Lakeside hire centres, campsites and resorts want one machine that takes a family from the car park, across grass and shingle, into the lake and out again, with no licence, fuel or towing. The product is a four-seat, battery-electric amphibious vehicle on four wheels, open to the air. The maker sells it from a catalogue to fleet operators, who clean, charge and repair it themselves. It is a mid-priced product: cost matters, but a breakdown afloat matters more.

It works outdoors in fresh water, mud, rain and sun. Guests of every age climb in unaided. Operators clip on accessories made for 32 mm round tube, and carry their standard 95-litre cool box, 860 × 465 × 450 mm.

The maker has a metal fabrication and machine shop with a paint line. Regional suppliers offer castings, forgings, pressings, extrusions, plastics, composites, rubber, gears, upholstery and electronics.

| Need | Target or limit |
|---|---|
| Volume | 200 a year |
| Load | 4 people, 400 kg in all |
| Empty mass, with batteries | 550 kg |
| Size when parked | 4.0 × 2.4 × 2.5 m high |
| Speed | 12 km/h on land, 5 km/h on water |
| Slipway, full load | climb and hold 30°, short runs |
| Running time | 3 h at a mean draw of 4.2 kW |
| Traction supply | 60 V nominal |
| Turning | within a 5 m circle |
| Ground clearance | 200 mm |
| Boarding | no rise over 350 mm; 1,000 N on any step |
| Rough ground | 3 g at full load |
| Launching by hand | 600 N push at the nose |
| Afloat, full load | electrical terminals 100 mm above still water |

# The design

**What has to float, climb and turn**

1. **Working mass.** The limits allow 550 + 400 = 950 kg. My parts add up to about 632 kg empty, so I size for 1,032 kg: 10.1 kN on the ground and 1.03 m³ of water displaced. The hard cases are the 30° slipway, a turn on dry ground, a 3 g bump and a guest standing on the end of a step.

**Floating without a hull**

2. **Wheels that float.** A hull 3.0 × 0.9 m between the wheels would draw 0.95 / 2.7 = 0.35 m at the brief's mass. It also needs a propeller, a second drive and a large shell, and mass is already the tightest target. Hollow wheels float and paddle with the drive that the land needs anyway.

3. **Wheel size.** The wheel is 1,300 mm over its tread and 510 mm wide. The drum alone, between radii of 212 and 512 mm and 454 mm wide, holds about 0.3 m³. Four give 1.2 m³, before paddles and tread ridge are counted. A 1.0 m wheel with equal paddles leaves only 0.12 m³ a drum, and sinks. Twenty paddles, 54 mm thick, stand on each drum. The float is one HDPE chamber with a 6 mm wall, with a screw plug for draining and leak tests. Four bolted EPDM quarters carry the wear on land, so a worn tread doesn't scrap a float.

4. **Steering by speed difference.** The paddles pass 107 mm from the chassis rails. Turning a wheel by 10° brings its rim in by 600 × sin 10° = 104 mm, so steered wheels would need a much wider vehicle. Instead the handlebar, 45° each way, sets the speed difference between the two sides. A post in a curved slot stops it and two springs centre it.

**Torque at the wheel**

5. **Four equal drives.** One motor a side would need chains running 2.1 m between the axles, under water and behind the steps. A sealed drive at each wheel avoids them, and makes 800 identical units a year.
   - *Slipway:* nose up, the front wheels keep about 1,440 N and grip with 0.8 of it. Each rear wheel must hold (5,062 − 1,152) × 0.65 / 2 = 1,271 N·m, and about 1,325 to climb.
   - *Turning on the spot:* 0.8 × 2,531 N × 0.65 m × 1,050 / 1,326 = 1,042 N·m a wheel.
   - *Motor:* 30 N·m peak × 52.96 × 0.9 = 1,430 N·m, for about a minute; 9 N·m lasting gives 429.
   - *Speed:* 2,600 / 52.96 = 49 rpm, which is 12 km/h.
   - *Brake:* 32 × 52.96 = 1,695 N·m. It is spring-applied, so it also holds without power.

6. **Gears, shaft and hub.** Three spur stages in oil climb from the axle to a motor 219 mm above it, which lifts the motor's plug to 961 mm. Gears are case-hardened 16MnCr5. The wheel runs on two 30210 taper bearings on a stainless 420 shaft. A keyed 1:10 taper takes the hub. Its M20 bolt keeps the seat shut up to about 2,100 N·m. A wheel that slides straight sideways asks 2,025 × 0.65 + 2,531 × 0.23 = about 1,900, and 2,010 with the foam and larger packs called for below, so the margin is thin: a stronger bolt must draw it on harder, with cap and hub worked out for it.

**A frame with doorways in it**

7. **Deep lower rails.** The doorways interrupt the upper rails, so the two lower ones span them alone, with about 2,100 N·m at full load. In 6061 box, 45 × 130 × 4, that is 2,100,000 / (2 × 40,600) = 26 MPa, and 78 at 3 g. Welded 6061 yields at 115. A 45 × 45 × 3 rail would stand at 159 MPa before any bump.

8. **Drive carriers.** A 15 mm plate holds each drive between cross beams. A 50 × 6 rib on each leg brings the 3 g stress down from about 240 to 109 MPa.

**Getting in, and staying in**

9. **Steps.** The 2,100 mm wheelbase leaves 800 mm between the treads. A 464 mm step hangs there, with rises of 283, 318 and 249 mm up to the rail's top. Its tube has a 5 mm wall, because 2.5 mm would yield under a guest at the end of the tread.

10. **Cage and gates.** The cage's main tubes are 32 mm, which the accessories ask for. One gate a side closes both doorways and is also a handhold. It lifts through 135°, past its balance point, and so rests open by its own weight. A sprung pin locks it shut.

**Power that stays dry**

11. **Supply.** Two 60 V, 105 Ah packs stand under the front bench, forward for trim. Operators charge them through a socket on the power box, which blocks driving while a plug is in. Fuse, contactor and controller sit in sealed boxes under the dashboard, with the inverters on a tray below. The stop button first brakes by the motors for 1.5 s, then opens the contactor and drops the brakes.

12. **Cables.** Four bars under the floor carry the long leads. The rear motors' leads pass under a bar behind the rear bench and down through the floor. Lamp leads are tied to the fender braces, off the wheels.

**Making 200 a year**

- *Chassis, cage, gates, steps:* sawn box, bent tube and laser-cut plate, welded in jigs and powder coated. The chassis's box sections drain through holes or open ends, and bolts right through them run in welded crush sleeves.
- *Floats and benches:* rotational moulding, which makes large hollow shapes in cheap tools. Corners are generous so that powder fills them.
- *Fenders and dashboard:* vacuum-formed ASA, with draft, and with beads to stiffen the fenders.
- *Gear cases:* sand-cast A356, with the lay-shaft seats bored from the joint face.
- *Console, its neck and the bar pad:* injection-moulded ASA with 3 mm walls.
- *Bought:* motors with brakes, bearings, seals, inverters, packs, switchgear, display, pedal, lamps and the cool box.

**Assembly and service**

1. Weld and coat chassis and cage apart. Wide holes, loose tube ends in the rails and shims at the gate feet take up their scatter.
2. Fit floors, packs and pedal.
3. Build each drive on the bench, lift it in from below and fix it with four M12 screws.
4. Fit inverters, boxes and cables.
5. Lower the cage, slide its nose tubes into the rails and bolt its feet.
6. Slide in the benches; fit dashboard and steering column.
7. Add steps, gates and fenders.
8. Push each wheel onto its taper and tighten one bolt. To come off it needs a puller, because so slim a taper grips by itself.
9. Slide in the cool box and bolt it from below, until straps are drawn.

**Check against the brief**

| Target | Verdict |
|---|---|
| 200 a year | processes chosen for it; cost not worked out, and must be before release |
| 4 people, 400 kg | seats and buoyancy met; trim and heel to be worked out and tested |
| 550 kg | **missed:** about 632 kg, 15% over; four drives and two packs are 250 kg of it; will you accept that, and about 60 kg more for foam and larger packs, besides what the cage needs? |
| Size | met: about 3.5 × 2.13 × 2.2 m, gates shut |
| 12 km/h on land | met by gearing |
| 5 km/h on water | to be tested; paddle tips run at 11 km/h |
| 30° slipway | climbing torque barely enough by calculation: 1,430 against 1,325 N·m, and against about 1,400 at 1,032 + 60 = 1,092 kg, so motors and inverters with a higher peak must be chosen, then tested at the final mass, stiffened cage included; brake enough, 1,695 against 1,271, later about 1,345; grip, taken as 0.8, to be tested on a wet slipway |
| 3 h at 4.2 kW | **missed:** charging stops at 95% to leave room for motor braking, so 12.6 × 0.95 / 4.2 = 2.85 h; the packs must grow to 122 Ah each, about 18 kg more together, for 3.31 h when new, because cells fade with use |
| 60 V | met |
| 5 m circle | it sweeps about 3.9 m on the spot; to be tested |
| Ground clearance | met: 251 mm, under the steps |
| Boarding | rises met, 318 mm at most, but the step ends 13 mm short of the front doorway and reaches only 137 mm into the rear one, so steps and doorways must be brought in line and tried by guests of every age; load **missed:** step tube 107 MPa with a foot at the end of the straight tread, up to 1,000 × 328 / 2,500 = 131 on the bend, past yield, and its mounting plate is not worked out; a 40 × 5 mm tube gives 76, but leaves its weld 1 mm at the plate's ends, so the plate must be worked out for it and both tested |
| 3 g | rails 78 and carriers 109 MPa; at 1,092 kg about 83 and 115, which is yield, so the carriers' ribs must be thicker; floats and joints to be tested |
| 600 N push | bumper tube 80 MPa at mid-span; joints to be tested; whether 600 N rolls it against gear and motor drag is still to be worked out and tried; the four brakes must first be released by hand, which frees it on a slope: a hold-to-release switch must lift them instead |
| Terminals 100 mm clear | about 130 mm by estimate, at the rear motors' plugs; the pedal's sealed lead leaves only about 90 mm up, and the 60 kg of foam and added cells takes about 26 × 60 / 42 = 37 mm from both, so the plugs must sit at least 30 mm higher and the pedal 70; to be tested afloat |
| Accessories, cool box | accessories met; the cool box is 860 mm long and its hoop 818 mm wide inside, so it fits only if its body is narrower there: measure the operators' box, or widen the hoop; it also needs four M8 threads in its base: straps must replace the bolts |

Weak spots for now: fully loaded, it floats about 3° down by the stern and wets the rear floor under the bench; 37 mm deeper, it will also wet the rear guests' feet, so the floor there must be raised. A dry skid turn may strain the floats past yield where paddles meet ridge, so the wall there must be thickened and the first float tested for that. One that cracks afloat could capsize it, so closed-cell foam must fill all four, after their leak test, since the plug can't drain them any more: 1.4 m³ at 30 kg/m³ adds about 42 kg and sinks it about 26 mm. An open gate is held only by its hinge, and about 45 N sideways at its far end would bend it. Boarding guests will grab it, and the gate's own tube bends at 115 × 1,587 / 1,070 = about 170 N, so hinge, arm and tube must all be worked out for a guest's pull and thickened. The cage is not proven for a roll-over. It must be worked out for one at full load, and stiffened. All four drives hang on one main fuse, contactor, controller and CAN line: a single fault there leaves guests adrift with the brakes on, so a way home without it must be designed.

The model that follows has none of these changes yet. All must be made, and the open tests passed, before it goes to guests.

design.py (build123d, millimetres) builds the pieces and their assembly, and ends with product, the parts list, where each made piece names the folder of its shop programs. Its other words: bodies: what moves as one, the first standing still; joins: how the copies of a body hold; joints: a tree, each at 0 in the pose drawn; after: joints that move first; holds_by: the pair that keeps a setting, or hand, or load; stops: copies that meet at the end of a range; couples: gears, screws, belts and cables; rolls: how it runs on the floor; springs: their two ends; cables: drawn only; order: each copy with the way it comes from, and how far; show: about six seconds of the product at work; along: threaded on before the wire is fixed; carries: the load of its use; yearly: how many are made in a year; spec: the ratings, loads, sizes and flows of such a product; drives: what moves each axis; tools: tool points with their payload; tolerances: datums, sizes and fits that matter, by piece. Part 1 of 5:

FILE: design.py
"""Four-seat electric amphibian on four paddle float wheels. +y is forward; the origin is on the ground midway between the axles."""
import functools
import math
from collections import namedtuple

from build123d import *
from build123d.topology.three_d import BRepBuilderAPI_MakeSolid


Drilling = namedtuple("Drilling", "at along d depth thread pitch reamed", defaults=(0, 0, False))  # thread: tapped depth
Tube = namedtuple("Tube", "points radii holes d wall")
Beam = namedtuple("Beam", "wide high length holes wall")  # box section along y, about its middle
Key = namedtuple("Key", "width shaft z length")
Enclosure = namedtuple("Enclosure", "x turn size thread ports")  # ports: x, side
Switchgear = namedtuple("Switchgear", "box at size screw")  # screw: from the unit's middle to each of its two screws
X, Y, Z = Vector(1, 0, 0), Vector(0, 1, 0), Vector(0, 0, 1)
UP, DOWN = (Align.CENTER, Align.CENTER, Align.MIN), (Align.CENTER, Align.CENTER, Align.MAX)
SIDES = (-1, 1)
EDGE_BREAK = 0.3  # on plates too large for the tumbler
PITCH = {3: 0.5, 4: 0.7, 5: 0.8, 6: 1, 8: 1.25, 10: 1.5, 12: 1.75, 20: 2.5}


def ring(radius, count, first=0):
    return [(radius * math.cos(math.radians(first + 360 * k / count)), radius * math.sin(math.radians(first + 360 * k / count))) for k in range(count)]


def corners(x, y):
    return [(i * x, j * y) for i in SIDES for j in SIDES]


# Axes
WHEELBASE, TRACK, WHEEL_R = 2100, 1620, 650
AXLE_Y = WHEELBASE / 2

# Float wheel, about its own axis and mid-plane
FLOAT_HALF, FLOAT_WALL = 255, 6
PADDLES, PADDLE_R, PADDLE_START, PADDLE_W, PADDLE_EDGE, PADDLE_ROOT, SECTOR_START = 20, 600, 335, 54, 12, 16, 8.5
DRUM_R, DISH_R, DISH_HALF = 512, 310, 227
RIDGE_R, RIDGE_HALF, RIDGE_EDGE = 638, 30, 13
WEB_HALF, WEB_R, WEB_FILLET, FLOAT_BORE = 80, 172, 10, 94
FLOAT_VENT = Drilling((280, 0, DISH_HALF), -Z, 22, FLOAT_WALL + 2)  # the mould's vent; its screw plug serves to drain and leak-test the float
WHEEL_BOLT_R, WHEEL_BOLT_COUNT, SLEEVE_D, SLEEVE_WALL = 130, 6, 22, 4
WHEEL_BOLTS = ring(WHEEL_BOLT_R, WHEEL_BOLT_COUNT)
WEB_SQUEEZE, WHEEL_BOLT_SLOT = 1, (18, 13)  # the moulding scatters by 1.5%: the bolts follow it in radial slots, and the sleeves are sawn shorter than each float's web measures
HUB_PLATE_D, HUB_PLATE_T, HUB_D, HUB_WALL, HUB_CAP_T = 326, 8, 90, 5, 25  # the plates reach to the foot of the dish's cone
GUSSET_W, GUSSET_L, GUSSET_T, GUSSET_NOSE = 100, 70, 5, 10  # one between each two bolts joins the inner plate to the hub
TREADS, TREAD_HALF, TREAD_SKIRT_R, TREAD_GAP, TREAD_BASE = 4, 37, 616, 0.1, 4
KNOBS, KNOB_L, KNOB_W, KNOB_POINT, KNOB_Z, KNOB_DRAFT = 11, 60, 32, 16, 19, 12  # six-sided blocks in two staggered rows; the count is for one row of a quarter
TREAD_BOLT_R, TREAD_BOLT_ANGLES, TREAD_EAR_R = 606, (-42.5, -27, -9, 9, 27, 42.5), 20  # a bolt between each two paddles, and one at each end of a quarter
TREAD_SLEEVE, TREAD_GRIP = (8, 0.8), 2 * TREAD_HALF - 2  # lock nuts at 2.5 N m draw the washers onto sleeves, which dishes each ear by 1 mm
TREAD_BOLTS = [p for a in TREAD_BOLT_ANGLES for p in ring(TREAD_BOLT_R, TREADS, a)]

# Chassis
RAIL_X, RAIL_W, BEAM_WALL = 425, 45, 3
RAIL_IN, RAIL_OUT = RAIL_X - RAIL_W / 2, RAIL_X + RAIL_W / 2
# The two main rails span the doorways alone: 2100 N m at rated load on 2 x 40 600 mm3 is 26 MPa, and 78 at 3 g, where welded 6061 yields at 115.
LOW_Z, LOW_H, LOW_WALL, SIDE_Z, CROSS_TOP, DECK, DASH_POST_H = 785, 130, 4, 760, 800, 1080, 235  # heights
LOW_BOTTOM, LOW_TOP, HIGH_Z = LOW_Z - LOW_H / 2, LOW_Z + LOW_H / 2, DECK - RAIL_W / 2
POST_H = DECK - RAIL_W - LOW_TOP
LOW_SPAN, NOSE_SPAN, SEAT_SPAN, TAIL_SPAN = (-1500, 1240), (607.5, 1265), (-85, 255), (-1500, -468)
COWL_Y, REAR_POST_Y = 1128, -960  # the cage's posts stand over posts of the frame
POSTS_Y = (COWL_Y, 660, 232, -52, -492, REAR_POST_Y, -1476)
BENCH_Y, BENCH_BOLTS_Y, BENCH_BOLT_X = (298, -464), (-65, -345), 385
COOLER_Y, COOLER_BOLTS = -1282, corners(150, 192)
CROSS_W, FLOOR_CROSS_Y, AXLE_CROSS_Y = 30, 333, 145
LOW_CROSS_Y = (FLOOR_CROSS_Y, -FLOOR_CROSS_Y, -1476)
HIGH_CROSS_Y = (1215, 935, *[y + b for y in BENCH_Y for b in BENCH_BOLTS_Y], COOLER_Y + 192, COOLER_Y - 192)
TIE_SPAN = HIGH_CROSS_Y[5:7]  # the centre tie runs from the rear bench to the cooler; the bar under it carries the rear motors' leads
LEAD_BAR_Y, LEAD_BAR_L, LEAD_BAR_H, LEAD_TIE_X = -1008, 585, 60, 146
LEAD_BAR_LOW = DECK - RAIL_W - LEAD_BAR_H
DASH_BEAM_L, DASH_BEAM_Y, DASH_BEAM_Z = 1040, 630, DECK + DASH_POST_H + RAIL_W / 2
CARRIER_T, CARRIER_LOW, MOUNT_BOLTS, MOUNT_HOLE = 15, -80, corners(100, 45), 13.5
DRIVE_X = RAIL_IN - CARRIER_T
CARRIER_RIB_T, CARRIER_RIB_W, CARRIER_RIB_SPAN = 6, 50, (CARRIER_LOW + RAIL_W, CROSS_TOP - WHEEL_R - RAIL_W)  # on each leg of a carrier, from the lower axle beam to the upper
LEDGE_Z, LEDGE_L, PACK_LEDGE_L, LEDGE_W, LEDGE_H, LEDGE_T, END_FLOOR_Y = 775, 480, 590, 50, 30, 5, 620
FLOOR_W, FLOOR_T, FLOOR_LIP, FLOOR_R, END_FLOOR_L, MID_FLOOR_L, FLOOR_BOLTS = 760, 4, 35, 5, 524, 616, corners(367, 90)
FLOOR_Z = LEDGE_Z + FLOOR_T
MAT_W, MAT_T, MAT_PITCH, MAT_EYE, MAT_ROWS, MAT_Y = 710, 4, 27, 18, (12, 6, 3), (552, -194, -434)
CRUSH_D, CRUSH_WALL, CRUSH_HOLE = 12, 1.5, 12.2  # sleeves where bolts pass through box sections
# Cage and chassis are welded apart. Wide holes under large washers, the room in the rails and the shims at the gate feet take up 2.5 mm each way
WIDE_HOLE, WASHER_T, SHIM_T = 15, 2, 4
BOW_REACH, BOW_SCREW, PLUG_PROUD, BOW_PLUG = 53, 20, 6, (0, (20, 5, 26.6), (26.6, 56))  # the nose tubes lie in the rails and end in pointed, cross-tapped plugs
LOOM_BAR, LOOM_BARS_Y, LOOM_TOP, LOOM_Z, TIE_HOLE = (25, 5), (780, 420, -120, -600), 742, 728, 6.5  # the cables under the floor hang from four bars between the rails' webs
FOOT_W, FOOT_T, FOOT_HOLES = 44, 12, (-42, 42)
SIDE_PLATE_W, SIDE_PLATE_T, GATE_FOOT_HOLES, STEP_BOLTS, STEP_WALL = 76, 10, (40, 115), (-183, 0, 183), 5
HOOK_Y, HOOK_L, HOOK_REACH, HOOK_T = -190, 70, 24, 6

# Cage
TUBE_D, TUBE_WALL, BEND_R, HEIGHT, COPE_BACK, ARM_D, STUD_D, SADDLE_D = 32, 2.5, 100, 2183, 6, 25, 20, 38
ROOF_Z, ROOF_SEAM_Y, ROOF_BAR_Y, ROOF_END_Y = HEIGHT - TUBE_D / 2, 98, -62, -1512
COWL_Z, COWL_HALF, PILLAR_X, BOW_X = 1410, 603, 552, 494
STAY_X, HOOP_Y, HOOP_Z, HOOP_BAR_Y = 278, -1541, 1350, -1040
TEE_SEAT, CLAMPS_Y, CLAMP_SCREW, CLAMP_EAR = 18, (238, -563, -1373), 24, 6
STRUT_X, BUMPER_Y, MID_BOW_Y, MID_BOW_Z, LOW_BOW_Y = 160, 1678, 1620, 1230, 1457
BOW_SEATS = {"Bumper bow": (NOSE_SPAN[1], DECK - RAIL_W, BEAM_WALL), "Lower bow": (LOW_SPAN[1], LOW_BOTTOM, LOW_WALL)}  # the rail's end, underside and wall
BOW_ENDS = {name: Vector(RAIL_X, end - BOW_REACH, under + wall + TUBE_D / 2) for name, (end, under, wall) in BOW_SEATS.items()}
LOW_BOW_Z = BOW_ENDS["Lower bow"].Z
GATE_X, GATE_Z, HINGE_Y, LATCH_Y, GATE_POST_Y, GATE_LOW, GATE_BARS_Y, GATE_VENTS_Y = 590, 1560, 605, -465, -255, 1200, (215, -100), (169, 71, -289)
GRIP_D, GRIP_L, GRIP_MOUTH, GRIP_SCREW, GRIPS_Y = 42, 168, 28, 32, (12, -349)  # two sleeves on the driver's gate, from their rear ends
GATE_OPEN = 135  # 30 degrees past dead centre: the gate's weight holds it on its stop with 5 N m
FORK_W, FORK_BACK, FORK_LOW, FORK_TOP, FORK_SLOT, FORK_SLOT_END, FORK_NOSE, PIVOT_SPACER = 40, 50, -26, 16, 10.6, 42, -20, 25
TONGUE_T, TONGUE_W, TONGUE_L, TANG_W, PIN_DRAWN = 10, 30, 48, 24, 11
HINGE_FLOOR, LATCH_FLOOR, LATCH_EYE = -TONGUE_W / 2 - 1, -TONGUE_W / 2, (16, 10)  # the gate rests in its latch fork, and the eye takes up the scatter of the welded cage
GATE_STOP = (Rot(-GATE_OPEN, 0, 0) * Pos(0, -22, TONGUE_W / 2 + 4)).position
STEP_Y, STEP_HALF, STEP_X, STEP_KNEE_X, GROUND_CLEARANCE, RUNG_Z = 10, 216, 786, 600, 251, 585
STEP_KNEE, STEP_FOOT = Vector(STEP_KNEE_X, STEP_Y, SIDE_Z), Vector(STEP_X, STEP_Y, GROUND_CLEARANCE + TUBE_D / 2)
STEP_LEG = (STEP_KNEE - STEP_FOOT).normalized()
RUNG_NOTCH, RUNG_GAP, RUNG_SAG = 33, 0.3, 0.6  # the weld's root gap lets the upper rung swing in between the legs; it then lies on its notches
RUNG_AT = STEP_KNEE + STEP_LEG * ((RUNG_Z - SIDE_Z) / STEP_LEG.Z) + STEP_LEG.cross(Y) * RUNG_SAG
STEP_BOLTS_Y, GATE_BOLTS_Y = [STEP_Y + y for y in STEP_BOLTS], [GATE_POST_Y - y for y in GATE_FOOT_HOLES]
SIDE_BOLTS_Y = STEP_BOLTS_Y + GATE_BOLTS_Y
GRAB_X, GRAB_Y = (148, 500), 515

# Fender, about its own centre
FENDER_R, FENDER_Z, FENDER_IN, FENDER_OUT, FENDER_KNEE, FENDER_BEND, FENDER_T = 775, 610, 566, 812, 590, 36, 5
FENDER_LEAN, FENDER_DRAFT, FENDER_CHORD, FENDER_HALF, FENDER_LIP_R, FENDER_EDGE, LIP_FALL = 24, 3, 364, 684, 733, 835, 0.5  # the lip falls outward, 1 in 2
RIM_W, RIM_H, RIM_EDGE, RIM_DRAFT = 22, 27, 48, 4  # the rolled rim round each end, which runs on as the lip along the outer side
RIM_PLAN = ((FENDER_EDGE + 12, FENDER_HALF, 72), (558, FENDER_HALF, 150), (RAIL_OUT + 6, 514, 120))  # x, y and radius of an end's corners
LAMP_X, LAMP_ANGLE, LAMP_SCREW_ANGLE, LAMP_PAD_ANGLE, DRAIN_ANGLE = 685, 2.5, 4.5, 7, 55.5
BEADS_X, BEAD_W, BEAD_H, BEAD_SLOPE, BEAD_EDGE, BEAD_ANGLE = (LAMP_X - 52, LAMP_X + 52), 36, 15, 32, 20, 52.5
FLANK_BEAD_H, FLANK_BEAD_ANGLE, LAMP_R = 10, 44, FENDER_R + BEAD_H
LAMP, LENS_D, LENS_Z, LENS_ARC = (76, 166, 14), 18, 32, ((-41, -56), (-28, 12), (-48, 72))
BRACE_W, BRACE_T, BRACE_END, BRACE_SAG, LIMITER_D = 50, 8, LAMP_X + 20, 0.45, 12  # sag: under the curved crown the flat bar bears on its edges
BRACE_BOLT = Vector(0, -math.tan(math.radians(FENDER_LEAN + LAMP_ANGLE - LAMP_SCREW_ANGLE)), 1) * (HIGH_Z - FENDER_Z)  # in line with the lamp's upper screw
FENDER_BOLTS_Y = (1020, AXLE_Y + BRACE_BOLT.Y, 740)

# Bench, from the middle of its lower front edge
BENCH_W, BENCH_WALL, SEAT_H, BACK_H, BACK_CENTRE, BACK_PANEL_W = 876, 5, 80, 400, 593, 730
RIBS_X, RIB_L, RIB_W, RIB_H, RIB_DRAFT = (-285, -95, 95, 285), 320, 50, 62, 5  # hollow ribs bridge the cross members, and the loaded seat lands on them
DIMPLE_PITCH, DIMPLE_ROWS = 28, (13, 14, 15, 15, 15, 15, 15, 13, 10, 8)

# Dashboard and steering column; the column's origin lies on the face of the shelf, under the hood
DASH_T, DASH_TOP, DASH_RECESS, DASH_SCREW_X, DASH_SCREW_Y = 4, 255, 3, 420, 1098
SHELF_LIP_Y, SHELF_RIDGE_Y, COWL_FOOT = 609, 733, (861, 195)  # between lip and ridge the shelf stands square to the column
GLOVE_X, GLOVE_HALF, GLOVE_Y, GLOVE_DEPTH = 270, 150, (641, 709), 24
HOOD_START, HOOD_RISE, HOOD_BROW_Y, HOOD_BROW_R, HOOD_BROW_LEAN = (835, 187), 6, 708, 800, 15
HOOD_SECTION = ((222, -170, 0), (180, -38, 45), (116, 0, 130))  # half of it, from the crown
COLUMN_AT, COLUMN_LEAN, STEER_RANGE = (-215, 668, 1490), 50, 45
COLUMN = Pos(COLUMN_AT) * Rot(COLUMN_LEAN, 0, 0)
BRACKET_Z, BRACKET_T, BRACKET_TOP, BRACKET_HALF, BRACKET_FOOT, BRACKET_R = -60, 8, 42, 132, 36, 12
BRACKET_LOW = (DASH_BEAM_Z + RAIL_W / 2 + BRACKET_T - (COLUMN * Pos(0, 0, BRACKET_Z)).position.Z) / math.sin(math.radians(COLUMN_LEAN))
COLUMN_SCREWS, SENSOR_SCREWS, LEVER_R, SPRING_X = ring(31, 3, 90), ring(48, 2), 45, 116
LEVER_Z, LEVER_T, SPRING_Z, SENSOR_Z, HUB_PIN_Z = -87, 12, -94, -98, 150
POST_R, CROSS_PIN_D = 6, 6
SPRING_D, SPRING_WIRE, SPRING_COILS, SPRING_FREE, SPRING_FITTED = 16, 1.6, 28, 72, SPRING_X - 2 * POST_R
HEAD_Z, HEAD_T, BAR_D, BAR_WALL, BAR_Y = 203, 8, 22, 3, -72
CONSOLE_W, CONSOLE_L, CONSOLE_H, SCREEN_Y, CONSOLE_TAIL, PAD_TAIL, TAIL_W, SHELL_T = 208, 122, 32, 52, -50, -104, 120, 3
SHELL_BOSS_H, NECK_L, NECK_RIDGE, NECK_SHOULDER, NECK_SCREWS = 14, 56, 106, 62, [(s * 70, 25) for s in SIDES]
ROCKER_HOLE = (22, 28)  # panel cut-out of a KCD4 rocker switch
CONSOLE_SCREWS, PAD_SCREWS, BUTTONS = [(x, SCREEN_Y + y) for x, y in corners(93, 49)], [(-45, -92), (45, -92)], ((-36, -27), (36, -27))
PEDAL_AT, PEDAL_BOLTS = (-130, 800), ((-38, 0), (38, 0))

# Wheel drive: z runs outward from the carrier's inner face, y up from the wheel's axis
STAGES = ((2.5, 64, 17), (1.5, 71, 19), (1.25, 64, 17))  # module, wheel and pinion teeth, from the output back: 52.96 to 1
SLOW_Y, FAST_Y, MOTOR_Y = [sum(m * (a + b) / 2 for m, a, b in STAGES[:k]) for k in (1, 2, 3)]
BACKLASH, HEX_AF, HEX_PLAY, HEX_ROOT, CENTRE_DEPTH = 0.12, 41, 0.1, 1, 4
CASE_H, CASE_FLOOR, CASE_PAD, CASE_DRAFT, LEAD_IN = 52.75, 8, 22, 1.1, 1
GASKET_SHEET, GASKET_T = 0.6, 0.5  # as cut and as squeezed
CASE_R, CASE_TOP_R, CASE_WALL = 98, 72, 7
CASE_BACK = -2 * CASE_H - GASKET_T
CASE_SCREWS = [(s * x, y) for s in SIDES for x, y in ((45, -92), (102, -4), (89, 112), (76, 228))] + [(0, 296)]
CASE_DOWELS = [(-84, 160), (84, 160)]
HOUSING_SCREWS, CASE_RIB_ANGLES = ring(67, 6), (25, 68, 112, 155)
MOTOR_FLANGE, MOTOR_FLANGE_T, MOTOR_SPIGOT, MOTOR_HOLES = 130, 12, 110, ring(72.5, 4, 45)  # 130 servo frame: spigot 110, four M8 on a 145 circle
MOTOR_SCREWS = [(x, MOTOR_Y + y) for x, y in MOTOR_HOLES]
OIL_PORTS = ((0, -72), (63, 146))  # drain and level plug; the fast gear dips 13 mm into 2.4 litres of oil, which are left out of the mass
BREATHER_PORT, BREATHER_RISE = (0, 265), 105  # it breathes 1020 above the ground, 210 above the laden waterline
MOTOR_D, MOTOR_END, MOTOR_BANDS, MOTOR_NOSE = 126, -364, (-228, -245), CASE_BACK + 5.7
PLUG_Y, PLUG_Z, PLUG_D, PLUG_L = 92, -137, 46, 46  # the angled socket on top of the motor
BRAKE_PIVOT, BRAKE_RELEASE = -325, 12  # the release lever's place and angle
HUB_Z, FLOAT_Z, TAPER_START, SHAFT_END, HUB_END = 152, TRACK / 2 - DRIVE_X, 150, 226, 368
HUB_TUBE = (HUB_END - 10, FLOAT_Z + WEB_HALF + HUB_PLATE_T + 2.5)  # reaches through the outer plate, so that both plates carry the wheel's tilt


def hub_taper(z):
    """The diameter of the wheel's 1:10 seat. The M20 bolt draws the hub on with 80 kN, which gives 35 MPa: the seat stays shut to 2100 N m of bending, and a skid turn asks 1900."""
    return 60 - (z - TAPER_START) / 10


# Turned steps: the first z, then (diameter, z at which it ends), and for a cone its diameter there
WHEEL_SHAFT = (-71, (40, -55), (47.8, -10.5), (49.99, 100), (50.02, 121.75), (56, 126, 60), (60, TAPER_START), (60, SHAFT_END, hub_taper(SHAFT_END)))  # a 25 degree ramp leads the seals on
SHOULDER_FILLET = (WHEEL_SHAFT[4][1], 1.2)  # z and radius behind the outer cone, whose own corner is R 1.5
SHAFT_HEX = (-10.5, -55)  # root and end; the nut clamps the gear, the inner cone and the spacer against the outer cone
BEARING_SPACER = (10, (56, 101.75)), (10, (50.2, 101.75))  # ground to suit its pair of bearings, for 0.03 of end play
SLOW_SHAFT = (-99, (25.02, -84), (30.05, -61), (35, -58), (47.5, -24), (31, -22), (25.02, -7))
FAST_SHAFT = (-96, (17.01, -84), (22, -82), (31.5, -60), (24.5, -56), (22.03, -35), (21, -22), (17.01, -10))
MOTOR_ROTOR = (-345, (25, -305), (104, -295), (25, -222), (70, -122), (25, -74), (18, -57), (23.75, -43))  # brake disc, magnets, pinion
OUTPUT_GEAR, SLOW_GEAR, FAST_GEAR = (-57, (165, -25), (62, -10)), (-81, (109.5, -61)), (-56, (82.5, -44), (38, -36))
OUTPUT_BORE = (-57, (42, -12.5), (51, -10))
KEYS = {16: (10, 6), 8: (7, 4), 6: (6, 3.5)}  # DIN 6885 width: height, depth in the shaft
SLOW_KEY, FAST_KEY, HUB_KEY = Key(8, 30, -72.5, 20), Key(6, 22, -46, 14), Key(16, 56, 190, 56)
AXLE_HOUSING = (-10, (99.94, 0), (160, 14), (106, 148)), (-10, (89.92, 11.75), (80, 100), (89.92, 127), (95, 148))
WHEEL_HUB = ((HUB_Z, (98, SHAFT_END + 14), (HUB_D + 4, FLOAT_Z - WEB_HALF - HUB_PLATE_T), (HUB_D, HUB_TUBE[0]), (HUB_D - 2 * HUB_WALL - 0.4, HUB_END)),
             (HUB_Z, (hub_taper(HUB_Z), SHAFT_END + 4, hub_taper(SHAFT_END + 4)), (68, HUB_END)))
HUB_CAP = (HUB_END - 4, (67.8, HUB_END), (78, HUB_END + HUB_CAP_T)), (HUB_END - 4, (21, HUB_END + HUB_CAP_T))
# Grooves: root diameter, z, width. The O-rings are stretched by 2% on their roots.
AXLE_GROOVE, MOTOR_GROOVE, THREAD_RELIEF = (96.9, -5, 2.65), (106.9, -103.2, 2.65), (37.6, -56.325, 2.65)
COLUMN_HOUSING = (-73.3, (32, BRACKET_Z), (78, -50), (40, 130)), (-73.3, (23, -53), (22, 106), (23, 130))
COLLAR, COLLAR_LEAD_Y = ((1, (96, 7), (96, 11, 88), (74, 112)), (1, (40.2, 112))), 28.5
COLUMN_SHAFT = (SENSOR_Z + 3, (19.95, HEAD_Z))
STEERING_HUB = (131.7, (50, HEAD_Z - 18), (98, HEAD_Z), (40, HEAD_Z + HEAD_T)), (131.7, (20, HEAD_Z), (22, HEAD_Z + HEAD_T))

BATTERY, PACK_X, PACKS_Y, PACK_BOLTS, PACK_PORT_X, PACK_HOOD_Z = (660, 196, 228), -20, (0, 200), corners(367, 70), 328, 175
TRAY_W, TRAY_L, TRAY_T, TRAY_Y, SHELF_L, SHELF_Y = 740, 290, 5, 1065, 280, 995
TRAY_TOP, SHELF_POSTS = DECK + TRAY_T, [(x, 1026 + y) for x, y in corners(188, 81)]
SHELF_TOP = TRAY_TOP + POST_H + TRAY_T
MOTOR_LEAD_X, FRONT_LEAD_X, SIGNAL_X, PACK_LEADS_X, RISER_Y, REAR_PORT_Y = 185, 178, 250, (0, 46, 92, 138), 1168, -780
FRONT_TURN_X = 70  # a front motor's lead leaves its plug inward and turns back about this corner, up to the tray
THROUGH_LOOM_X, FRONT_LOOM_X = (-SIGNAL_X, -MOTOR_LEAD_X, MOTOR_LEAD_X), (*PACK_LEADS_X, SIGNAL_X)
TRAY_PORTS = [(s * x, y) for s in SIDES for x, y in ((FRONT_LEAD_X, AXLE_Y), (MOTOR_LEAD_X, RISER_Y))] + [(x, RISER_Y) for x in (-SIGNAL_X, *FRONT_LOOM_X)]
FLOOR_PORTS = {"Middle floor": [(PACK_PORT_X, y) for y in PACKS_Y], "Rear floor": [(s * MOTOR_LEAD_X, REAR_PORT_Y) for s in SIDES]}
INVERTERS_X, INVERTER_SCREWS, INVERTER_H = (-292, 292, -85, 85), corners(62, 70), 55
INVERTER_SOCKETS = {"motor": (0, 55, 16), "supply": (0, -55, 14), "bus in": (-32, -18, 9), "bus out": (32, -18, 9)}  # x, y, radius
BOX_Y, BOX_PORT_Z, BOSS_H, POWER_X, SUPPLIES_X, TRUNK_X, CHARGE_X = 985, 55, 14, 150, (10, 148, 56, 102), -168, -125
CONTROL_PORTS = {"Pedal": (-85, 1), "Console": (-30, 1), "Trunk": (30, 1), "Steering": (85, 1), "Inverters": (-85, -1), "Lamp 1": (-30, -1), "Lamp 2": (30, -1), "Lamp 3": (85, -1)}
POWER_PORTS = [(x - POWER_X, 1) for x in PACK_LEADS_X] + [(x, -1) for x in (*SUPPLIES_X, TRUNK_X, CHARGE_X)]
ENCLOSURES = {"Control": Enclosure(-220, 180, (260, 170, 90), 16, list(CONTROL_PORTS.values())), "Power": Enclosure(POWER_X, 0, (400, 240, 110), 25, POWER_PORTS)}
SWITCHGEAR = {
    "Converter": Switchgear("Control", (30, 0), (48, 52, 48), (0, 48)),
    "Tracking modem": Switchgear("Control", (85, 0), (48, 80, 22), (0, 48)),
    "Main fuse": Switchgear("Power", (-15, 40), (130, 40, 36), (72, 0)),
    "Contactor": Switchgear("Power", (115, 62), (66, 96, 36), (40, 0)),
    "Busbar block": Switchgear("Power", (62, -40), (204, 60, 36), (109, 0)),
    "Branch fuses": Switchgear("Power", (-80, -55), (40, 70, 30), (0, 42)),
    "Charge relay": Switchgear("Power", (CHARGE_X, -62), (40, 52, 52), (0, 33)),
    "Stop relay": Switchgear("Power", (TRUNK_X, -62), (30, 52, 52), (0, 33)),
}
LINK, LINK_PITCH, STUD_L, LINKS_AT = (90, 20, 5), 70, 18, ((62, 40, 0), (133, 5, 90))  # copper bars from fuse to contactor and on to the busbar block: x, y, turn
BOARD, BOARD_T, BOARD_AT, BOARD_SCREWS = (100, 80), 1.6, (-60, 0, BOSS_H), corners(45, 35)
BOARD_PLUGS = {"Trunk": (-36, 34), "Console": (-18, 34), "Inverters": (10, 34), "Modem": (27, 34), "Pedal": (-36, -34), "Steering": (-14, -34), "Lamp 1": (12, -34), "Lamp 2": (22, -34), "Lamp 3": (32, -34)}
PORT_D, HEAD_PORT, HEAD_PORT_D = 38, (0, 78), 16


def steps_outline(steps, edge=0.5, bore=False):
    """The (radius, z) line of turned steps; outside corners are chamfered."""
    sign, start, line = -1 if bore else 1, steps[0], []
    radii = [(d / 2, (cone or [d])[0] / 2) for d, _, *cone in steps[1:]]
    for k, (first, last) in enumerate(radii):
        end = steps[k + 1][1]
        slope = (last - first) / (end - start)
        drops = [sign * (first - radii[k - 1][1]) if k else first, sign * (last - radii[k + 1][0]) if k + 1 < len(radii) else last]
        before, after = [0 if drop < 0.05 else edge if drop >= 2 * edge else drop for drop in drops]
        line += [(first - sign * before, start), (first + slope * before, start + before), (last - slope * after, end - after), (last - sign * after, end)]
        start = end
    return [p for p, q in zip(line, [None, *line]) if not q or math.dist(p, q) > 0.001]


def coped(points, radii=(), start=None, end=None, holes=(), d=TUBE_D, wall=TUBE_WALL, notch=TUBE_D):
    """A tube whose start or end is notched to sit on a cage tube that runs along the given direction."""
    points, holes = [Vector(p) for p in points], list(holes)
    for k, near, along in ((0, 1, start), (-1, -2, end)):
        if along is not None:
            holes.append(Drilling(points[k] - along * 60, along, notch, 120))
            points[k] += (points[near] - points[k]).normalized() * COPE_BACK
    return Tube(points, radii or (BEND_R,) * (len(points) - 2), holes, d, wall)


def both_sides(half):
    return [*half, *[(-x, y, z) for x, y, z in reversed(half)]]


DRAIN = [Drilling((0, 0, -RAIL_W / 2), Z, 5, 8)]


def rail(span, high, across=(), upright=(), plugged=False, drains=(), wall=BEAM_WALL):
    middle = sum(span) / 2
    holes = [Drilling((RAIL_W / 2, y - middle, z), -X, CRUSH_HOLE, RAIL_W + 5) for y, z in across] + [Drilling((0, y - middle, high / 2), -Z, CRUSH_HOLE, high + 5) for y in upright]
    if plugged:
        holes.append(Drilling((0, span[1] - BOW_SCREW - middle, -high / 2), Z, WIDE_HOLE, wall + 2))
    return Beam(RAIL_W, high, span[1] - span[0], holes + list(drains), wall)


def post(height):
    return Beam(RAIL_W, RAIL_W, height, [Drilling((0, 25 - height / 2, RAIL_W / 2), -Z, 5, 8)], BEAM_WALL)  # drain and vent


def bow(name, *corners_xy):
    """A level nose bow; the screws into its plugs come from below."""
    end = BOW_ENDS[name]
    holes = [Drilling((s * RAIL_X, end.Y + BOW_REACH - BOW_SCREW, end.Z - TUBE_D / 2), Z, 9, 8) for s in SIDES]
    return coped(both_sides([tuple(end), *[(x, y, end.Z) for x, y in corners_xy]]), holes=holes)


def pillar_line(side):
    return [Vector(side * PILLAR_X, COWL_Y, COWL_Z), Vector(side * PILLAR_X, 815, COWL_Z), Vector(side * RAIL_X, 310, ROOF_Z), Vector(side * RAIL_X, ROOF_SEAM_Y, ROOF_Z)]


def gate_arm(side):
    """The short rod from the saddle on the pillar to the gate's hinge: its plane, length, mitre and notch."""
    _, knee, top, _ = pillar_line(side)
    root, tip = knee + (top - knee) * ((GATE_Z - COWL_Z) / (ROOF_Z - COWL_Z)), Vector(side * GATE_X, HINGE_Y + FORK_BACK, GATE_Z)
    plane = Plane(root, x_dir=Z.cross(tip - root), z_dir=tip - root)
    along = plane.to_local_coords(top).normalized()
    return plane, (tip - root).length, side * (tip - root).get_angle(-Y), Drilling(along * -60, along, SADDLE_D, 120)


BEAMS = {
    "Main rail": rail(LOW_SPAN, LOW_H, [(y, SIDE_Z - LOW_Z) for y in SIDE_BOLTS_Y], plugged=True, wall=LOW_WALL),
    "Nose rail": rail(NOSE_SPAN, RAIL_W, [(y, 0) for y in FENDER_BOLTS_Y], [COWL_Y - y for y in FOOT_HOLES], plugged=True),
    "Seat rail": rail(SEAT_SPAN, RAIL_W, drains=DRAIN),
    "Tail rail": rail(TAIL_SPAN, RAIL_W, [(-y, 0) for y in FENDER_BOLTS_Y], [REAR_POST_Y - y for y in FOOT_HOLES], drains=DRAIN),
    "Frame post": post(POST_H),
    "Dash post": post(DASH_POST_H),
    "Cross member": Beam(CROSS_W, RAIL_W, 2 * RAIL_IN, [Drilling((0, s * y, RAIL_W / 2), -Z, CRUSH_HOLE, 50) for s in SIDES for y in (COOLER_BOLTS[-1][0], BENCH_BOLT_X)], BEAM_WALL),
    "Axle beam": Beam(CROSS_W, RAIL_W, 2 * DRIVE_X, [Drilling((0, 0, RAIL_W / 2), -Z, 9, 50)], BEAM_WALL),
    "Centre tie": Beam(CROSS_W, RAIL_W, TIE_SPAN[0] - TIE_SPAN[1] - CROSS_W, DRAIN, BEAM_WALL),
    "Lead bar": Beam(CROSS_W, LEAD_BAR_H, LEAD_BAR_L, [Drilling((0, s * LEAD_TIE_X, LEAD_BAR_H / 2 * e), Z * -e, d, 6) for s in SIDES for e, d in zip(SIDES, (TIE_HOLE, 10))], BEAM_WALL),
    "Dash beam": Beam(RAIL_W, RAIL_W, DASH_BEAM_L, [Drilling((RAIL_W / 2, x, 0), -X, CRUSH_HOLE, 50) for x in GRAB_X] + DRAIN, BEAM_WALL),
}
TUBES = {  # centre lines as they lie on the right-hand side
    "Left pillar": coped(pillar_line(-1), start=X),
    "Right pillar": coped(pillar_line(1), start=X),
    "Roof rail": coped([(RAIL_X, ROOF_SEAM_Y, ROOF_Z), (RAIL_X, ROOF_END_Y, ROOF_Z), (STAY_X, ROOF_END_Y, ROOF_Z)]),
    "Roof bar": coped(both_sides([(RAIL_X - TEE_SEAT, ROOF_BAR_Y, ROOF_Z)])),
    "Rear bar": coped(both_sides([(STAY_X, ROOF_END_Y, ROOF_Z)])),
    "Rear post": coped([(RAIL_X, REAR_POST_Y, DECK + FOOT_T), (RAIL_X, REAR_POST_Y, ROOF_Z - TEE_SEAT)]),
    "Rear stay": coped([(STAY_X, ROOF_END_Y - TEE_SEAT, ROOF_Z), (STAY_X, -1760, ROOF_Z), (STAY_X, -1690, HOOP_Z), (STAY_X, HOOP_Y - TEE_SEAT, HOOP_Z)]),
    "Box hoop": coped([(RAIL_X, REAR_POST_Y, HOOP_Z), (RAIL_X, HOOP_Y, HOOP_Z), (STAY_X, HOOP_Y, HOOP_Z)], (80,), start=Z),
    "Hoop bar": coped(both_sides([(RAIL_X, HOOP_BAR_Y, HOOP_Z)]), start=Y, end=Y, d=22, wall=2),
    "Cowl bar": coped(both_sides([(COWL_HALF, COWL_Y, COWL_Z)])),
    "Front post": coped([(RAIL_X, COWL_Y, DECK + FOOT_T), (RAIL_X, COWL_Y, COWL_Z)], end=X),
    "Top bow": coped(both_sides([(BOW_X, COWL_Y, COWL_Z), (BOW_X, 1215, COWL_Z), (356, 1432, 1370), (165, 1583, 1340)]), (100, 400, 200, 200, 400, 100), X, X),
    "Middle bow": coped(both_sides([(RAIL_X, COWL_Y, MID_BOW_Z), (RAIL_X, 1400, MID_BOW_Z), (365, 1527, MID_BOW_Z), (225, MID_BOW_Y, MID_BOW_Z)]), start=Z, end=Z),
    "Bumper bow": bow("Bumper bow", (RAIL_X, 1420), (255, BUMPER_Y)),
    "Lower bow": bow("Lower bow", (RAIL_X, LOW_BOW_Y)),
    "Nose strut": coped([(STRUT_X, LOW_BOW_Y, LOW_BOW_Z), (STRUT_X, BUMPER_Y + TUBE_D, 880), (STRUT_X, BUMPER_Y + TUBE_D, 1120), (STRUT_X, MID_BOW_Y, MID_BOW_Z)], start=X, end=X),
    "Side rail": coped([(GATE_X, LATCH_Y - FORK_BACK, GATE_Z), (GATE_X, REAR_POST_Y, GATE_Z), (RAIL_X, REAR_POST_Y, GATE_Z)], end=Z),
    **{name: coped([(s * (RAIL_OUT + SHIM_T + SIDE_PLATE_T), GATE_POST_Y, SIDE_Z), (s * GATE_X, GATE_POST_Y, SIDE_Z), (s * GATE_X, LATCH_Y - 15, 1440), (s * GATE_X, LATCH_Y - 15, GATE_Z + FORK_LOW)], (70, 70))
       for name, s in (("Left gate post", -1), ("Right gate post", 1))},
    "Gate rail": coped([(GATE_X, HINGE_Y - TONGUE_L, GATE_Z), (GATE_X, LATCH_Y + TONGUE_L, GATE_Z)], holes=[Drilling((GATE_X, y, GATE_Z + TUBE_D / 2), -Z, 5, TUBE_D + 2) for y in GATE_VENTS_Y]
                       + [Drilling((GATE_X, y + GRIP_SCREW, GATE_Z + TUBE_D / 2), -Z, 3.4, TUBE_WALL + 2) for y in GRIPS_Y]),
    "Gate loop": coped([(GATE_X, 500, GATE_Z), (GATE_X, 380, GATE_LOW), (GATE_X, -265, GATE_LOW), (GATE_X, -385, GATE_Z)], start=Y, end=Y),
    "Gate bar": coped([(GATE_X, 0, GATE_LOW), (GATE_X, 0, GATE_Z)], start=Y, end=Y, d=22, wall=2),
    "Side step": coped([(x, STEP_Y + e * STEP_HALF, z) for e in (1, -1) for x, z in [(RAIL_OUT + SIDE_PLATE_T, SIDE_Z), (STEP_KNEE_X, SIDE_Z), (STEP_X, STEP_FOOT.Z)][::e]], (80,) * 4, wall=STEP_WALL,
                       holes=[Drilling((STEP_X, STEP_Y, GROUND_CLEARANCE), Z, 5, STEP_WALL + 2)]),  # drain
    "Step rung": coped([RUNG_AT + Y * s * (STEP_HALF - RUNG_GAP) for s in SIDES], start=STEP_LEG, end=STEP_LEG, wall=STEP_WALL, notch=RUNG_NOTCH),
    "Grab bar": coped([(x, y, DASH_BEAM_Z) for x, e in zip(GRAB_X, (1, -1)) for y in (DASH_BEAM_Y - RAIL_W / 2, GRAB_Y)[::e]], (45, 45), d=22, wall=0,
                      holes=[Drilling((x, DASH_BEAM_Y - RAIL_W / 2, DASH_BEAM_Z), -Y, 8, 27, 23) for x in GRAB_X]),
    "Handlebar": coped(both_sides([(x, y, HEAD_Z + HEAD_T + BAR_D / 2) for x, y in ((152, 130), (208, 55), (152, BAR_Y))]), (50,) * 4, d=BAR_D, wall=BAR_WALL),  # about the column
}


# Shared features

def drill(holes):
    """Cuts drilled, reamed and tapped holes in the part being built."""
    cutters = []
    for h in holes:
        plane = Plane(Vector(h.at), z_dir=Vector(h.along))
        core = (round(h.d - (h.pitch or PITCH[h.d]) + 0.01, 1) if h.thread else h.d) / 2
        line = [(0, 0), (h.d / 2, 0), *([(h.d / 2, h.thread), (core, h.thread)] if h.thread else []), (core, h.depth), (0, h.depth + 0.6 * core)]
        cutters.append(plane.location * Solid.revolve(Face(Wire.make_polygon([(r, 0, z) for r, z in line])), 360, Axis.Z))
    if cutters:
        add(cutters, mode=Mode.SUBTRACT)


def rounded_path(points, radii, closed=False):
    """Straights and arcs through points, with a radius at each corner."""
    points = [Vector(p) for p in points]
    turns = zip(points[-1:] + points[:-1], points, points[1:] + points[:1]) if closed else zip(points, points[1:], points[2:])
    spans = []
    for (a, b, c), r in zip(turns, radii):
        u, v = (a - b).normalized(), (c - b).normalized()
        half = math.radians(u.get_angle(v)) / 2
        spans.append((b + u * (r / math.tan(half)), b + (u + v).normalized() * (r / math.sin(half) - r), b + v * (r / math.tan(half))) if r > 0 else (b,))
    spans = spans + spans[:1] if closed else [(points[0],), *spans, (points[-1],)]
    edges = []
    for before, span in zip(spans, spans[1:]):
        edges += [Edge.make_line(before[-1], span[0]), *([Edge.make_three_point_arc(*span)] if len(span) > 1 else [])]
    return Wire(edges)


def outline(rows, inset=0, plane=Plane.XY):
    """A face from anticlockwise rows (u, v, corner radius), drawn in by inset all round."""
    points, moved, radii = [Vector(u, v) for u, v, _ in rows], [], []
    for a, b, c, row in zip(points[-1:] + points[:-1], points, points[1:] + points[:1], rows):
        n, m = Z.cross(b - a).normalized(), Z.cross(c - b).normalized()
        moved.append(b + (n + m) * (inset / (1 + n.dot(m))))
        radii.append(row[2] and row[2] - math.copysign(1, n.cross(m).Z) * inset)
    return plane.location * Face(rounded_path(moved, radii, True))


def drafted(plan, low, high, angle, inset=0):
    """A block from low to high whose sides lean in by angle; at z = 0 it has the plan, drawn in by inset."""
    with BuildPart() as block:
        extrude(outline(plan, inset, Plane.XY.offset(low)), high - low, dir=Z)
        draft([f for f in block.faces() if abs(f.normal_at().Z) < 0.1], Plane.XY, angle)
    return block.part


def rounded_rectangle(wide, long, radius, x=0, y=0):
    return [(x + i * wide / 2, y + j * long / 2, radius) for i, j in ((-1, -1), (1, -1), (1, 1), (-1, 1))]


def pad(plan, low, high, angle, radius, wall=0):
    """A drafted block with a rounded top edge; with a wall, its hollow."""
    block = drafted(plan, low, high - wall, angle, wall)
    with BuildPart() as part:
        add(block)
        fillet(part.edges().group_by(Axis.Z)[-1], radius - wall)
    return part.part


def turned(outside, inside=None, grooves=()):
    """A turned blank about z."""
    line = steps_outline(outside)
    back = steps_outline(inside, bore=True) if inside else [(0, line[0][1]), (0, line[-1][1])]
    with BuildPart() as blank:
        with BuildSketch(Plane.XZ):
            Polygon(*line, *reversed(back), align=None)
            for root, z, width in grooves:
                with Locations((root / 2, z)):
                    Rectangle(3, width, align=(Align.MIN, Align.CENTER), mode=Mode.SUBTRACT)
        revolve(axis=Axis.Z)
    return blank.part


def sawn_tube(d, wall, first, last):
    with BuildPart() as part:
        with BuildSketch(Plane.XY.offset(first)):
            Circle(d / 2)
            Circle(d / 2 - wall, mode=Mode.SUBTRACT)
        extrude(amount=last - first)
    return part.part


# Wheels

def dish_outline():
    return outline([(x, y, 0) for x, y in ring(DISH_R, PADDLES, -SECTOR_START)])


def both_halves(rows):
    return [(r, -z, f) for r, z, f in rows[::-1]] + rows


def blend(body, edges, radius, halvings):
    """Rounds square edges by chamfers on chamfers."""
    for k in range(halvings):
        angle, normals = 90 / 2 ** k, {}
        for face in body.faces() if k else ():
            for edge in face.edges():
                normals.setdefault(edge, []).append(face.normal_at(edge @ 0.5))
        creases = [e for e, n in normals.items() if abs(n[0].get_angle(n[-1]) - angle) < 1]
        chamfer(creases or edges, radius * (math.tan(math.radians(angle / 2)) - math.tan(math.radians(angle / 4))))


def faceted(section):
    """A section that lies under the tread, with each round as five flats."""
    steps = [(e, 1 if e.geom_type == GeomType.LINE else 5) for e in section.outer_wire().order_edges()]
    return Face(Wire.make_polygon([e @ (k / n) for e, n in steps for k in range(n)]))


@functools.cache
def paddle_sector(wall=0):
    """One paddle on its share of drum and ridge; with a wall, its hollow."""
    ridge = [(RIDGE_R, RIDGE_HALF, RIDGE_EDGE), (DISH_R - 10, RIDGE_HALF, 0)]
    drum = [(DRUM_R + 40, RIDGE_HALF, 0), (DRUM_R, RIDGE_HALF, 22), (DRUM_R - 4, DISH_HALF, 50), (DISH_R - 30, DISH_HALF, 0)]
    blade = [(PADDLE_R, FLOAT_HALF, 78), (PADDLE_START, FLOAT_HALF, PADDLE_EDGE + 1 + 0.2 * wall)]  # powder gathers in the paddle's inner tip
    seam, pitch = Plane.XZ.rotated((0, 0, -SECTOR_START)), 360 / PADDLES
    with BuildPart() as paddle:
        extrude(outline(both_halves(blade), wall, Plane.XZ), PADDLE_W / 2 - wall, both=True)
        rim = [e for e in paddle.edges() if abs(e.center().Y) > 5]
        blend(paddle, rim, PADDLE_EDGE - 0.88 * wall, 2) if wall else fillet(rim, PADDLE_EDGE)
    with BuildPart() as sector:
        revolve(outline(both_halves([(WHEEL_R, FLOAT_HALF, 0), (DISH_R - 10, FLOAT_HALF, 0)]), 0, seam), Axis.Z, pitch)
        for turn, sunk in ((0, 2), (-pitch / 2, 0), (pitch / 2, 0)):
            extrude(Pos(-sunk, 0, 0) * outline(both_halves(drum), wall, Plane.XZ.rotated((0, 0, turn))), 200, both=True, mode=Mode.INTERSECT)
        revolve(faceted(outline(both_halves(ridge), wall, seam)), Axis.Z, pitch)
        add(paddle.part)
        blend(sector, sector.edges(Select.NEW), PADDLE_ROOT + 0.93 * wall, 2 if wall else 3)
        extrude(dish_outline(), 300, both=True, mode=Mode.SUBTRACT)
    return sector.part


def paddle_faces(wall=0):
    """The float's skin from the paddles outward, with the posts that join the ridge's walls round the tread bolts."""
    mouth = 5 + PADDLE_EDGE
    post = [(4.5 + 1.08 * wall, RIDGE_HALF - wall, PADDLE_EDGE - wall), (mouth, RIDGE_HALF - wall, 0), (mouth, RIDGE_HALF + 1, 0), (0, RIDGE_HALF + 1, 0)]
    core_pin, faces = Solid.revolve(faceted(outline(both_halves(post), 0, Plane.XZ)), 360, Axis.Z), []
    parting = lambda f: f.geom_type == GeomType.PLANE and (f.center().length < DISH_R or abs(f.center().dot(f.normal_at())) + abs(f.normal_at().Z) < 0.01)
    for k in range(PADDLES // TREADS):
        with BuildPart() as sector:
            add(paddle_sector(wall), rotation=(0, 0, k * 360 / PADDLES))
            with Locations(*TREAD_BOLTS):
                add(core_pin, mode=Mode.SUBTRACT)
        faces += [f for f in sector.faces() if not parting(f)]
    return [f.rotate(Axis.Z, k * 360 / TREADS) for k in range(TREADS) for f in faces]


def float_centre(wall=0):
    hub = [(DISH_R + 15, DISH_HALF, 0), (WEB_R + 40, DISH_HALF, 25), (WEB_R, WEB_HALF, WEB_FILLET), (FLOAT_BORE / 2 + 1, WEB_HALF, RIDGE_EDGE)]
    with BuildPart() as centre:
        revolve(outline([*both_halves(hub), (FLOAT_BORE / 2, 0, 0)], wall, Plane.XZ), Axis.Z)
        with Locations(*WHEEL_BOLTS):
            Cylinder(SLEEVE_D / 2 + 0.5 + 1.05 * wall, 2 * WEB_HALF + 2, mode=Mode.SUBTRACT)
        blend(centre, centre.edges(Select.NEW).filter_by(GeomType.CIRCLE), RIDGE_EDGE - 0.9 * wall, 2 if wall else 3)
        extrude(dish_outline(), 300, both=True, mode=Mode.INTERSECT)
    return centre.part


def float_body(wall=0):
    centre = [f for f in float_centre(wall).faces() if min(math.hypot(v.X, v.Y) for v in f.vertices()) < DISH_R - 1]
    return Solid(Shell(centre + paddle_faces(wall)))


def make_float_wheel():
    """One chamber, shut by the plug in its vent."""
    skin, lining = float_body().shell(), Shell(float_body(FLOAT_WALL).shell().wrapped.Reversed())
    with BuildPart() as wheel:
        add(Solid(BRepBuilderAPI_MakeSolid(skin.wrapped, lining.wrapped).Solid()), clean=False)
        add(Solid.make_cylinder(FLOAT_VENT.d / 2, FLOAT_VENT.depth, Plane(FLOAT_VENT.at, z_dir=FLOAT_VENT.along)), clean=False, mode=Mode.SUBTRACT)
    return wheel.part


TREAD_HOLES = [Drilling((*ring(TREAD_BOLT_R, 1, a)[0], TREAD_HALF), -Z, TREAD_SLEEVE[0], 2 * TREAD_HALF + 5) for a in TREAD_BOLT_ANGLES]


def tread_throat():
    """The skirts clear the paddles and have an ear at each bolt, whose flanks slope so that it leaves the mould."""
    tip = TREAD_BOLT_R - TREAD_EAR_R * math.sqrt(2)
    ear = outline([(tip, 0, TREAD_EAR_R), (tip + 50, -50, 0), (tip + 50, 50, 0)])
    with BuildSketch() as throat:
        Circle(TREAD_SKIRT_R)
        add([ear.rotate(Axis.Z, 180 + a) for a in TREAD_BOLT_ANGLES], mode=Mode.SUBTRACT)
    return throat.sketch.rotate(Axis.Z, 180)


def tread_knob():
    plan = [(s * u, s * v, 3) for s in SIDES for u, v in ((KNOB_L / 2 - KNOB_POINT, -KNOB_W / 2), (KNOB_L / 2, 0), (KNOB_L / 2 - KNOB_POINT, KNOB_W / 2))]
    with BuildPart() as knob:
        loft([outline(plan, rise * math.tan(math.radians(KNOB_DRAFT)), Plane.YZ.offset(WHEEL_R + rise)) for rise in (-26, 1)], ruled=True)
    return knob.part


def tread_body():
    """A quarter of the knobbly cap on the float's ridge; the cord ply through its crown and ears is left out."""
    shoulder, span, knob = RIDGE_R - RIDGE_EDGE - 6, 360 / TREADS, tread_knob()
    cap = [(WHEEL_R, TREAD_HALF - 1, 0), (shoulder, TREAD_HALF, 0), (PADDLE_R - 20, TREAD_HALF, 0), (PADDLE_R - 20, RIDGE_HALF, 0), (RIDGE_R, RIDGE_HALF, RIDGE_EDGE)]
    base = [(RIDGE_R + TREAD_BASE, RIDGE_HALF + 2, RIDGE_EDGE + TREAD_BASE), (PADDLE_R - 30, TREAD_HALF + 14, 0)]
    with BuildPart() as tread:
        revolve(outline(both_halves(base), 0, Plane.XZ.rotated((0, 0, -span / 2 - 5))), Axis.Z, span + 10)
        with Locations(*[Rot(0, 0, span * (k / 2 / KNOBS - 0.5)) * Pos(0, 0, SIDES[k % 2] * KNOB_Z) for k in range(2 * KNOBS + 1)]):
            add(knob)
        revolve(outline(both_halves(cap), 0, Plane.XZ.rotated((0, 0, (TREAD_GAP - span) / 2))), Axis.Z, span - TREAD_GAP, mode=Mode.INTERSECT)
        extrude(tread_throat(), TREAD_HALF + 1, both=True, mode=Mode.SUBTRACT)
    return tread.part


def make_tread():
    with BuildPart() as tread:
        add(tread_body())
        drill(TREAD_HOLES)
    return tread.part


def make_wheel_hub():
    with BuildPart() as hub:
        add(turned(*WHEEL_HUB))
        cut_keyway(HUB_KEY)
    return hub.part


def make_hub_tube():
    return sawn_tube(HUB_D, HUB_WALL, *HUB_TUBE)


def make_hub_plate():
    with BuildPart() as plate:
        with BuildSketch():
            Circle(HUB_PLATE_D / 2)
            Circle(HUB_D / 2 + 0.2, mode=Mode.SUBTRACT)
            with PolarLocations(WHEEL_BOLT_R, WHEEL_BOLT_COUNT):
                SlotOverall(*WHEEL_BOLT_SLOT, mode=Mode.SUBTRACT)
        extrude(amount=HUB_PLATE_T)
    return plate.part


def make_hub_gusset():
    """x runs out along the plate and y back along the hub; the cut corner clears the seam between them."""
    with BuildPart() as gusset:
        with BuildSketch():
            Polygon((GUSSET_NOSE, 0), (GUSSET_W, 0), (GUSSET_W, GUSSET_NOSE), (GUSSET_NOSE, GUSSET_L), (0, GUSSET_L), (0, GUSSET_NOSE), align=None)
        extrude(amount=GUSSET_T)
    return gusset.part


def make_hub_cap():
    return turned(*HUB_CAP)


def make_wheel_sleeve():
    return sawn_tube(SLEEVE_D, SLEEVE_WALL, 0, 2 * WEB_HALF - WEB_SQUEEZE)

def make_tread_sleeve():
    return sawn_tube(*TREAD_SLEEVE, 0, TREAD_GRIP)


# Fenders. Hand 1 serves front right and rear left, hand -1 the other two.

FENDER_TOOL = Rot(0, FENDER_DRAFT, 0) * Pos(-LAMP_X, 0, -FENDER_CHORD)  # from the fender's centre to its forming tool
FLANK_SLOPE = math.degrees(math.atan2(FENDER_R - FENDER_KNEE, FENDER_IN - RAIL_OUT))
LIP_CUT_R = 10000  # on the tilted tool, this arc keeps the lip's width even
LIP_CUT_AT = Vector((FENDER_TOOL * Pos(FENDER_EDGE, 0, FENDER_LIP_R)).position.X - LIP_CUT_R, 0, 0)


def on_fender(hand, angle, radius=LAMP_R):
    return Rot(hand * angle, 0, 0) * Pos(LAMP_X, 0, radius)


def fender_bead(middle, slope, angle, height, wall):
    """A stiffening bead with round ends, on a face of the given slope; it runs through angle to each side."""
    seat, sunk = Pos(middle) * Rot(0, -slope, 0), 4
    foot = BEAD_W / 2 + (height + sunk + 2 * wall) / math.tan(math.radians(BEAD_SLOPE))
    section = outline([(-foot, -sunk - 2 * wall, 0), (foot, -sunk - 2 * wall, 0), (BEAD_W / 2, height, BEAD_EDGE), (-BEAD_W / 2, height, BEAD_EDGE)], wall, Plane.XZ)
    base, flank, edge, top = section.split(Plane.YZ).edges().filter_by(lambda e: e.center().X > 1).sort_by(Axis.Z)
    end = [Face.revolve(e, 180, Axis.Z) for e in (base, Edge.make_bezier(flank @ 0, flank @ 1), edge, top)]
    faces = [*[Face.revolve(e, 2 * angle, Axis.X) for e in (seat * section).edges()], *[seat * f for f in end], *[Rot(2 * angle, 0, 0) * seat * Rot(0, 0, 180) * f for f in end]]
    return Rot(-angle, 0, 0) * Solid(Shell(faces))


def lamp_pad(wall):
    """Bridges the groove between the beads."""
    top = LAMP_R - wall
    with BuildPart() as bridge:
        revolve(outline(rounded_rectangle(BEADS_X[1] - BEADS_X[0], 20, 0, LAMP_X, top - 10), 0, Plane.XZ.rotated((-15, 0, 0))), Axis.X, 30)
        for s in SIDES:
            split(bisect_by=Plane(on_fender(s, LAMP_PAD_ANGLE) * Rot(s * BEAD_SLOPE, 0, 0)).offset(-wall), keep=Keep.BOTTOM)
    return Rot(LAMP_ANGLE, 0, 0) * bridge.part


def both_ends(rows):
    """The plan on the forming tool, from the corners of one end."""
    return [(x - LAMP_X, s * y, r) for s in SIDES for x, y, r in rows[::s]]
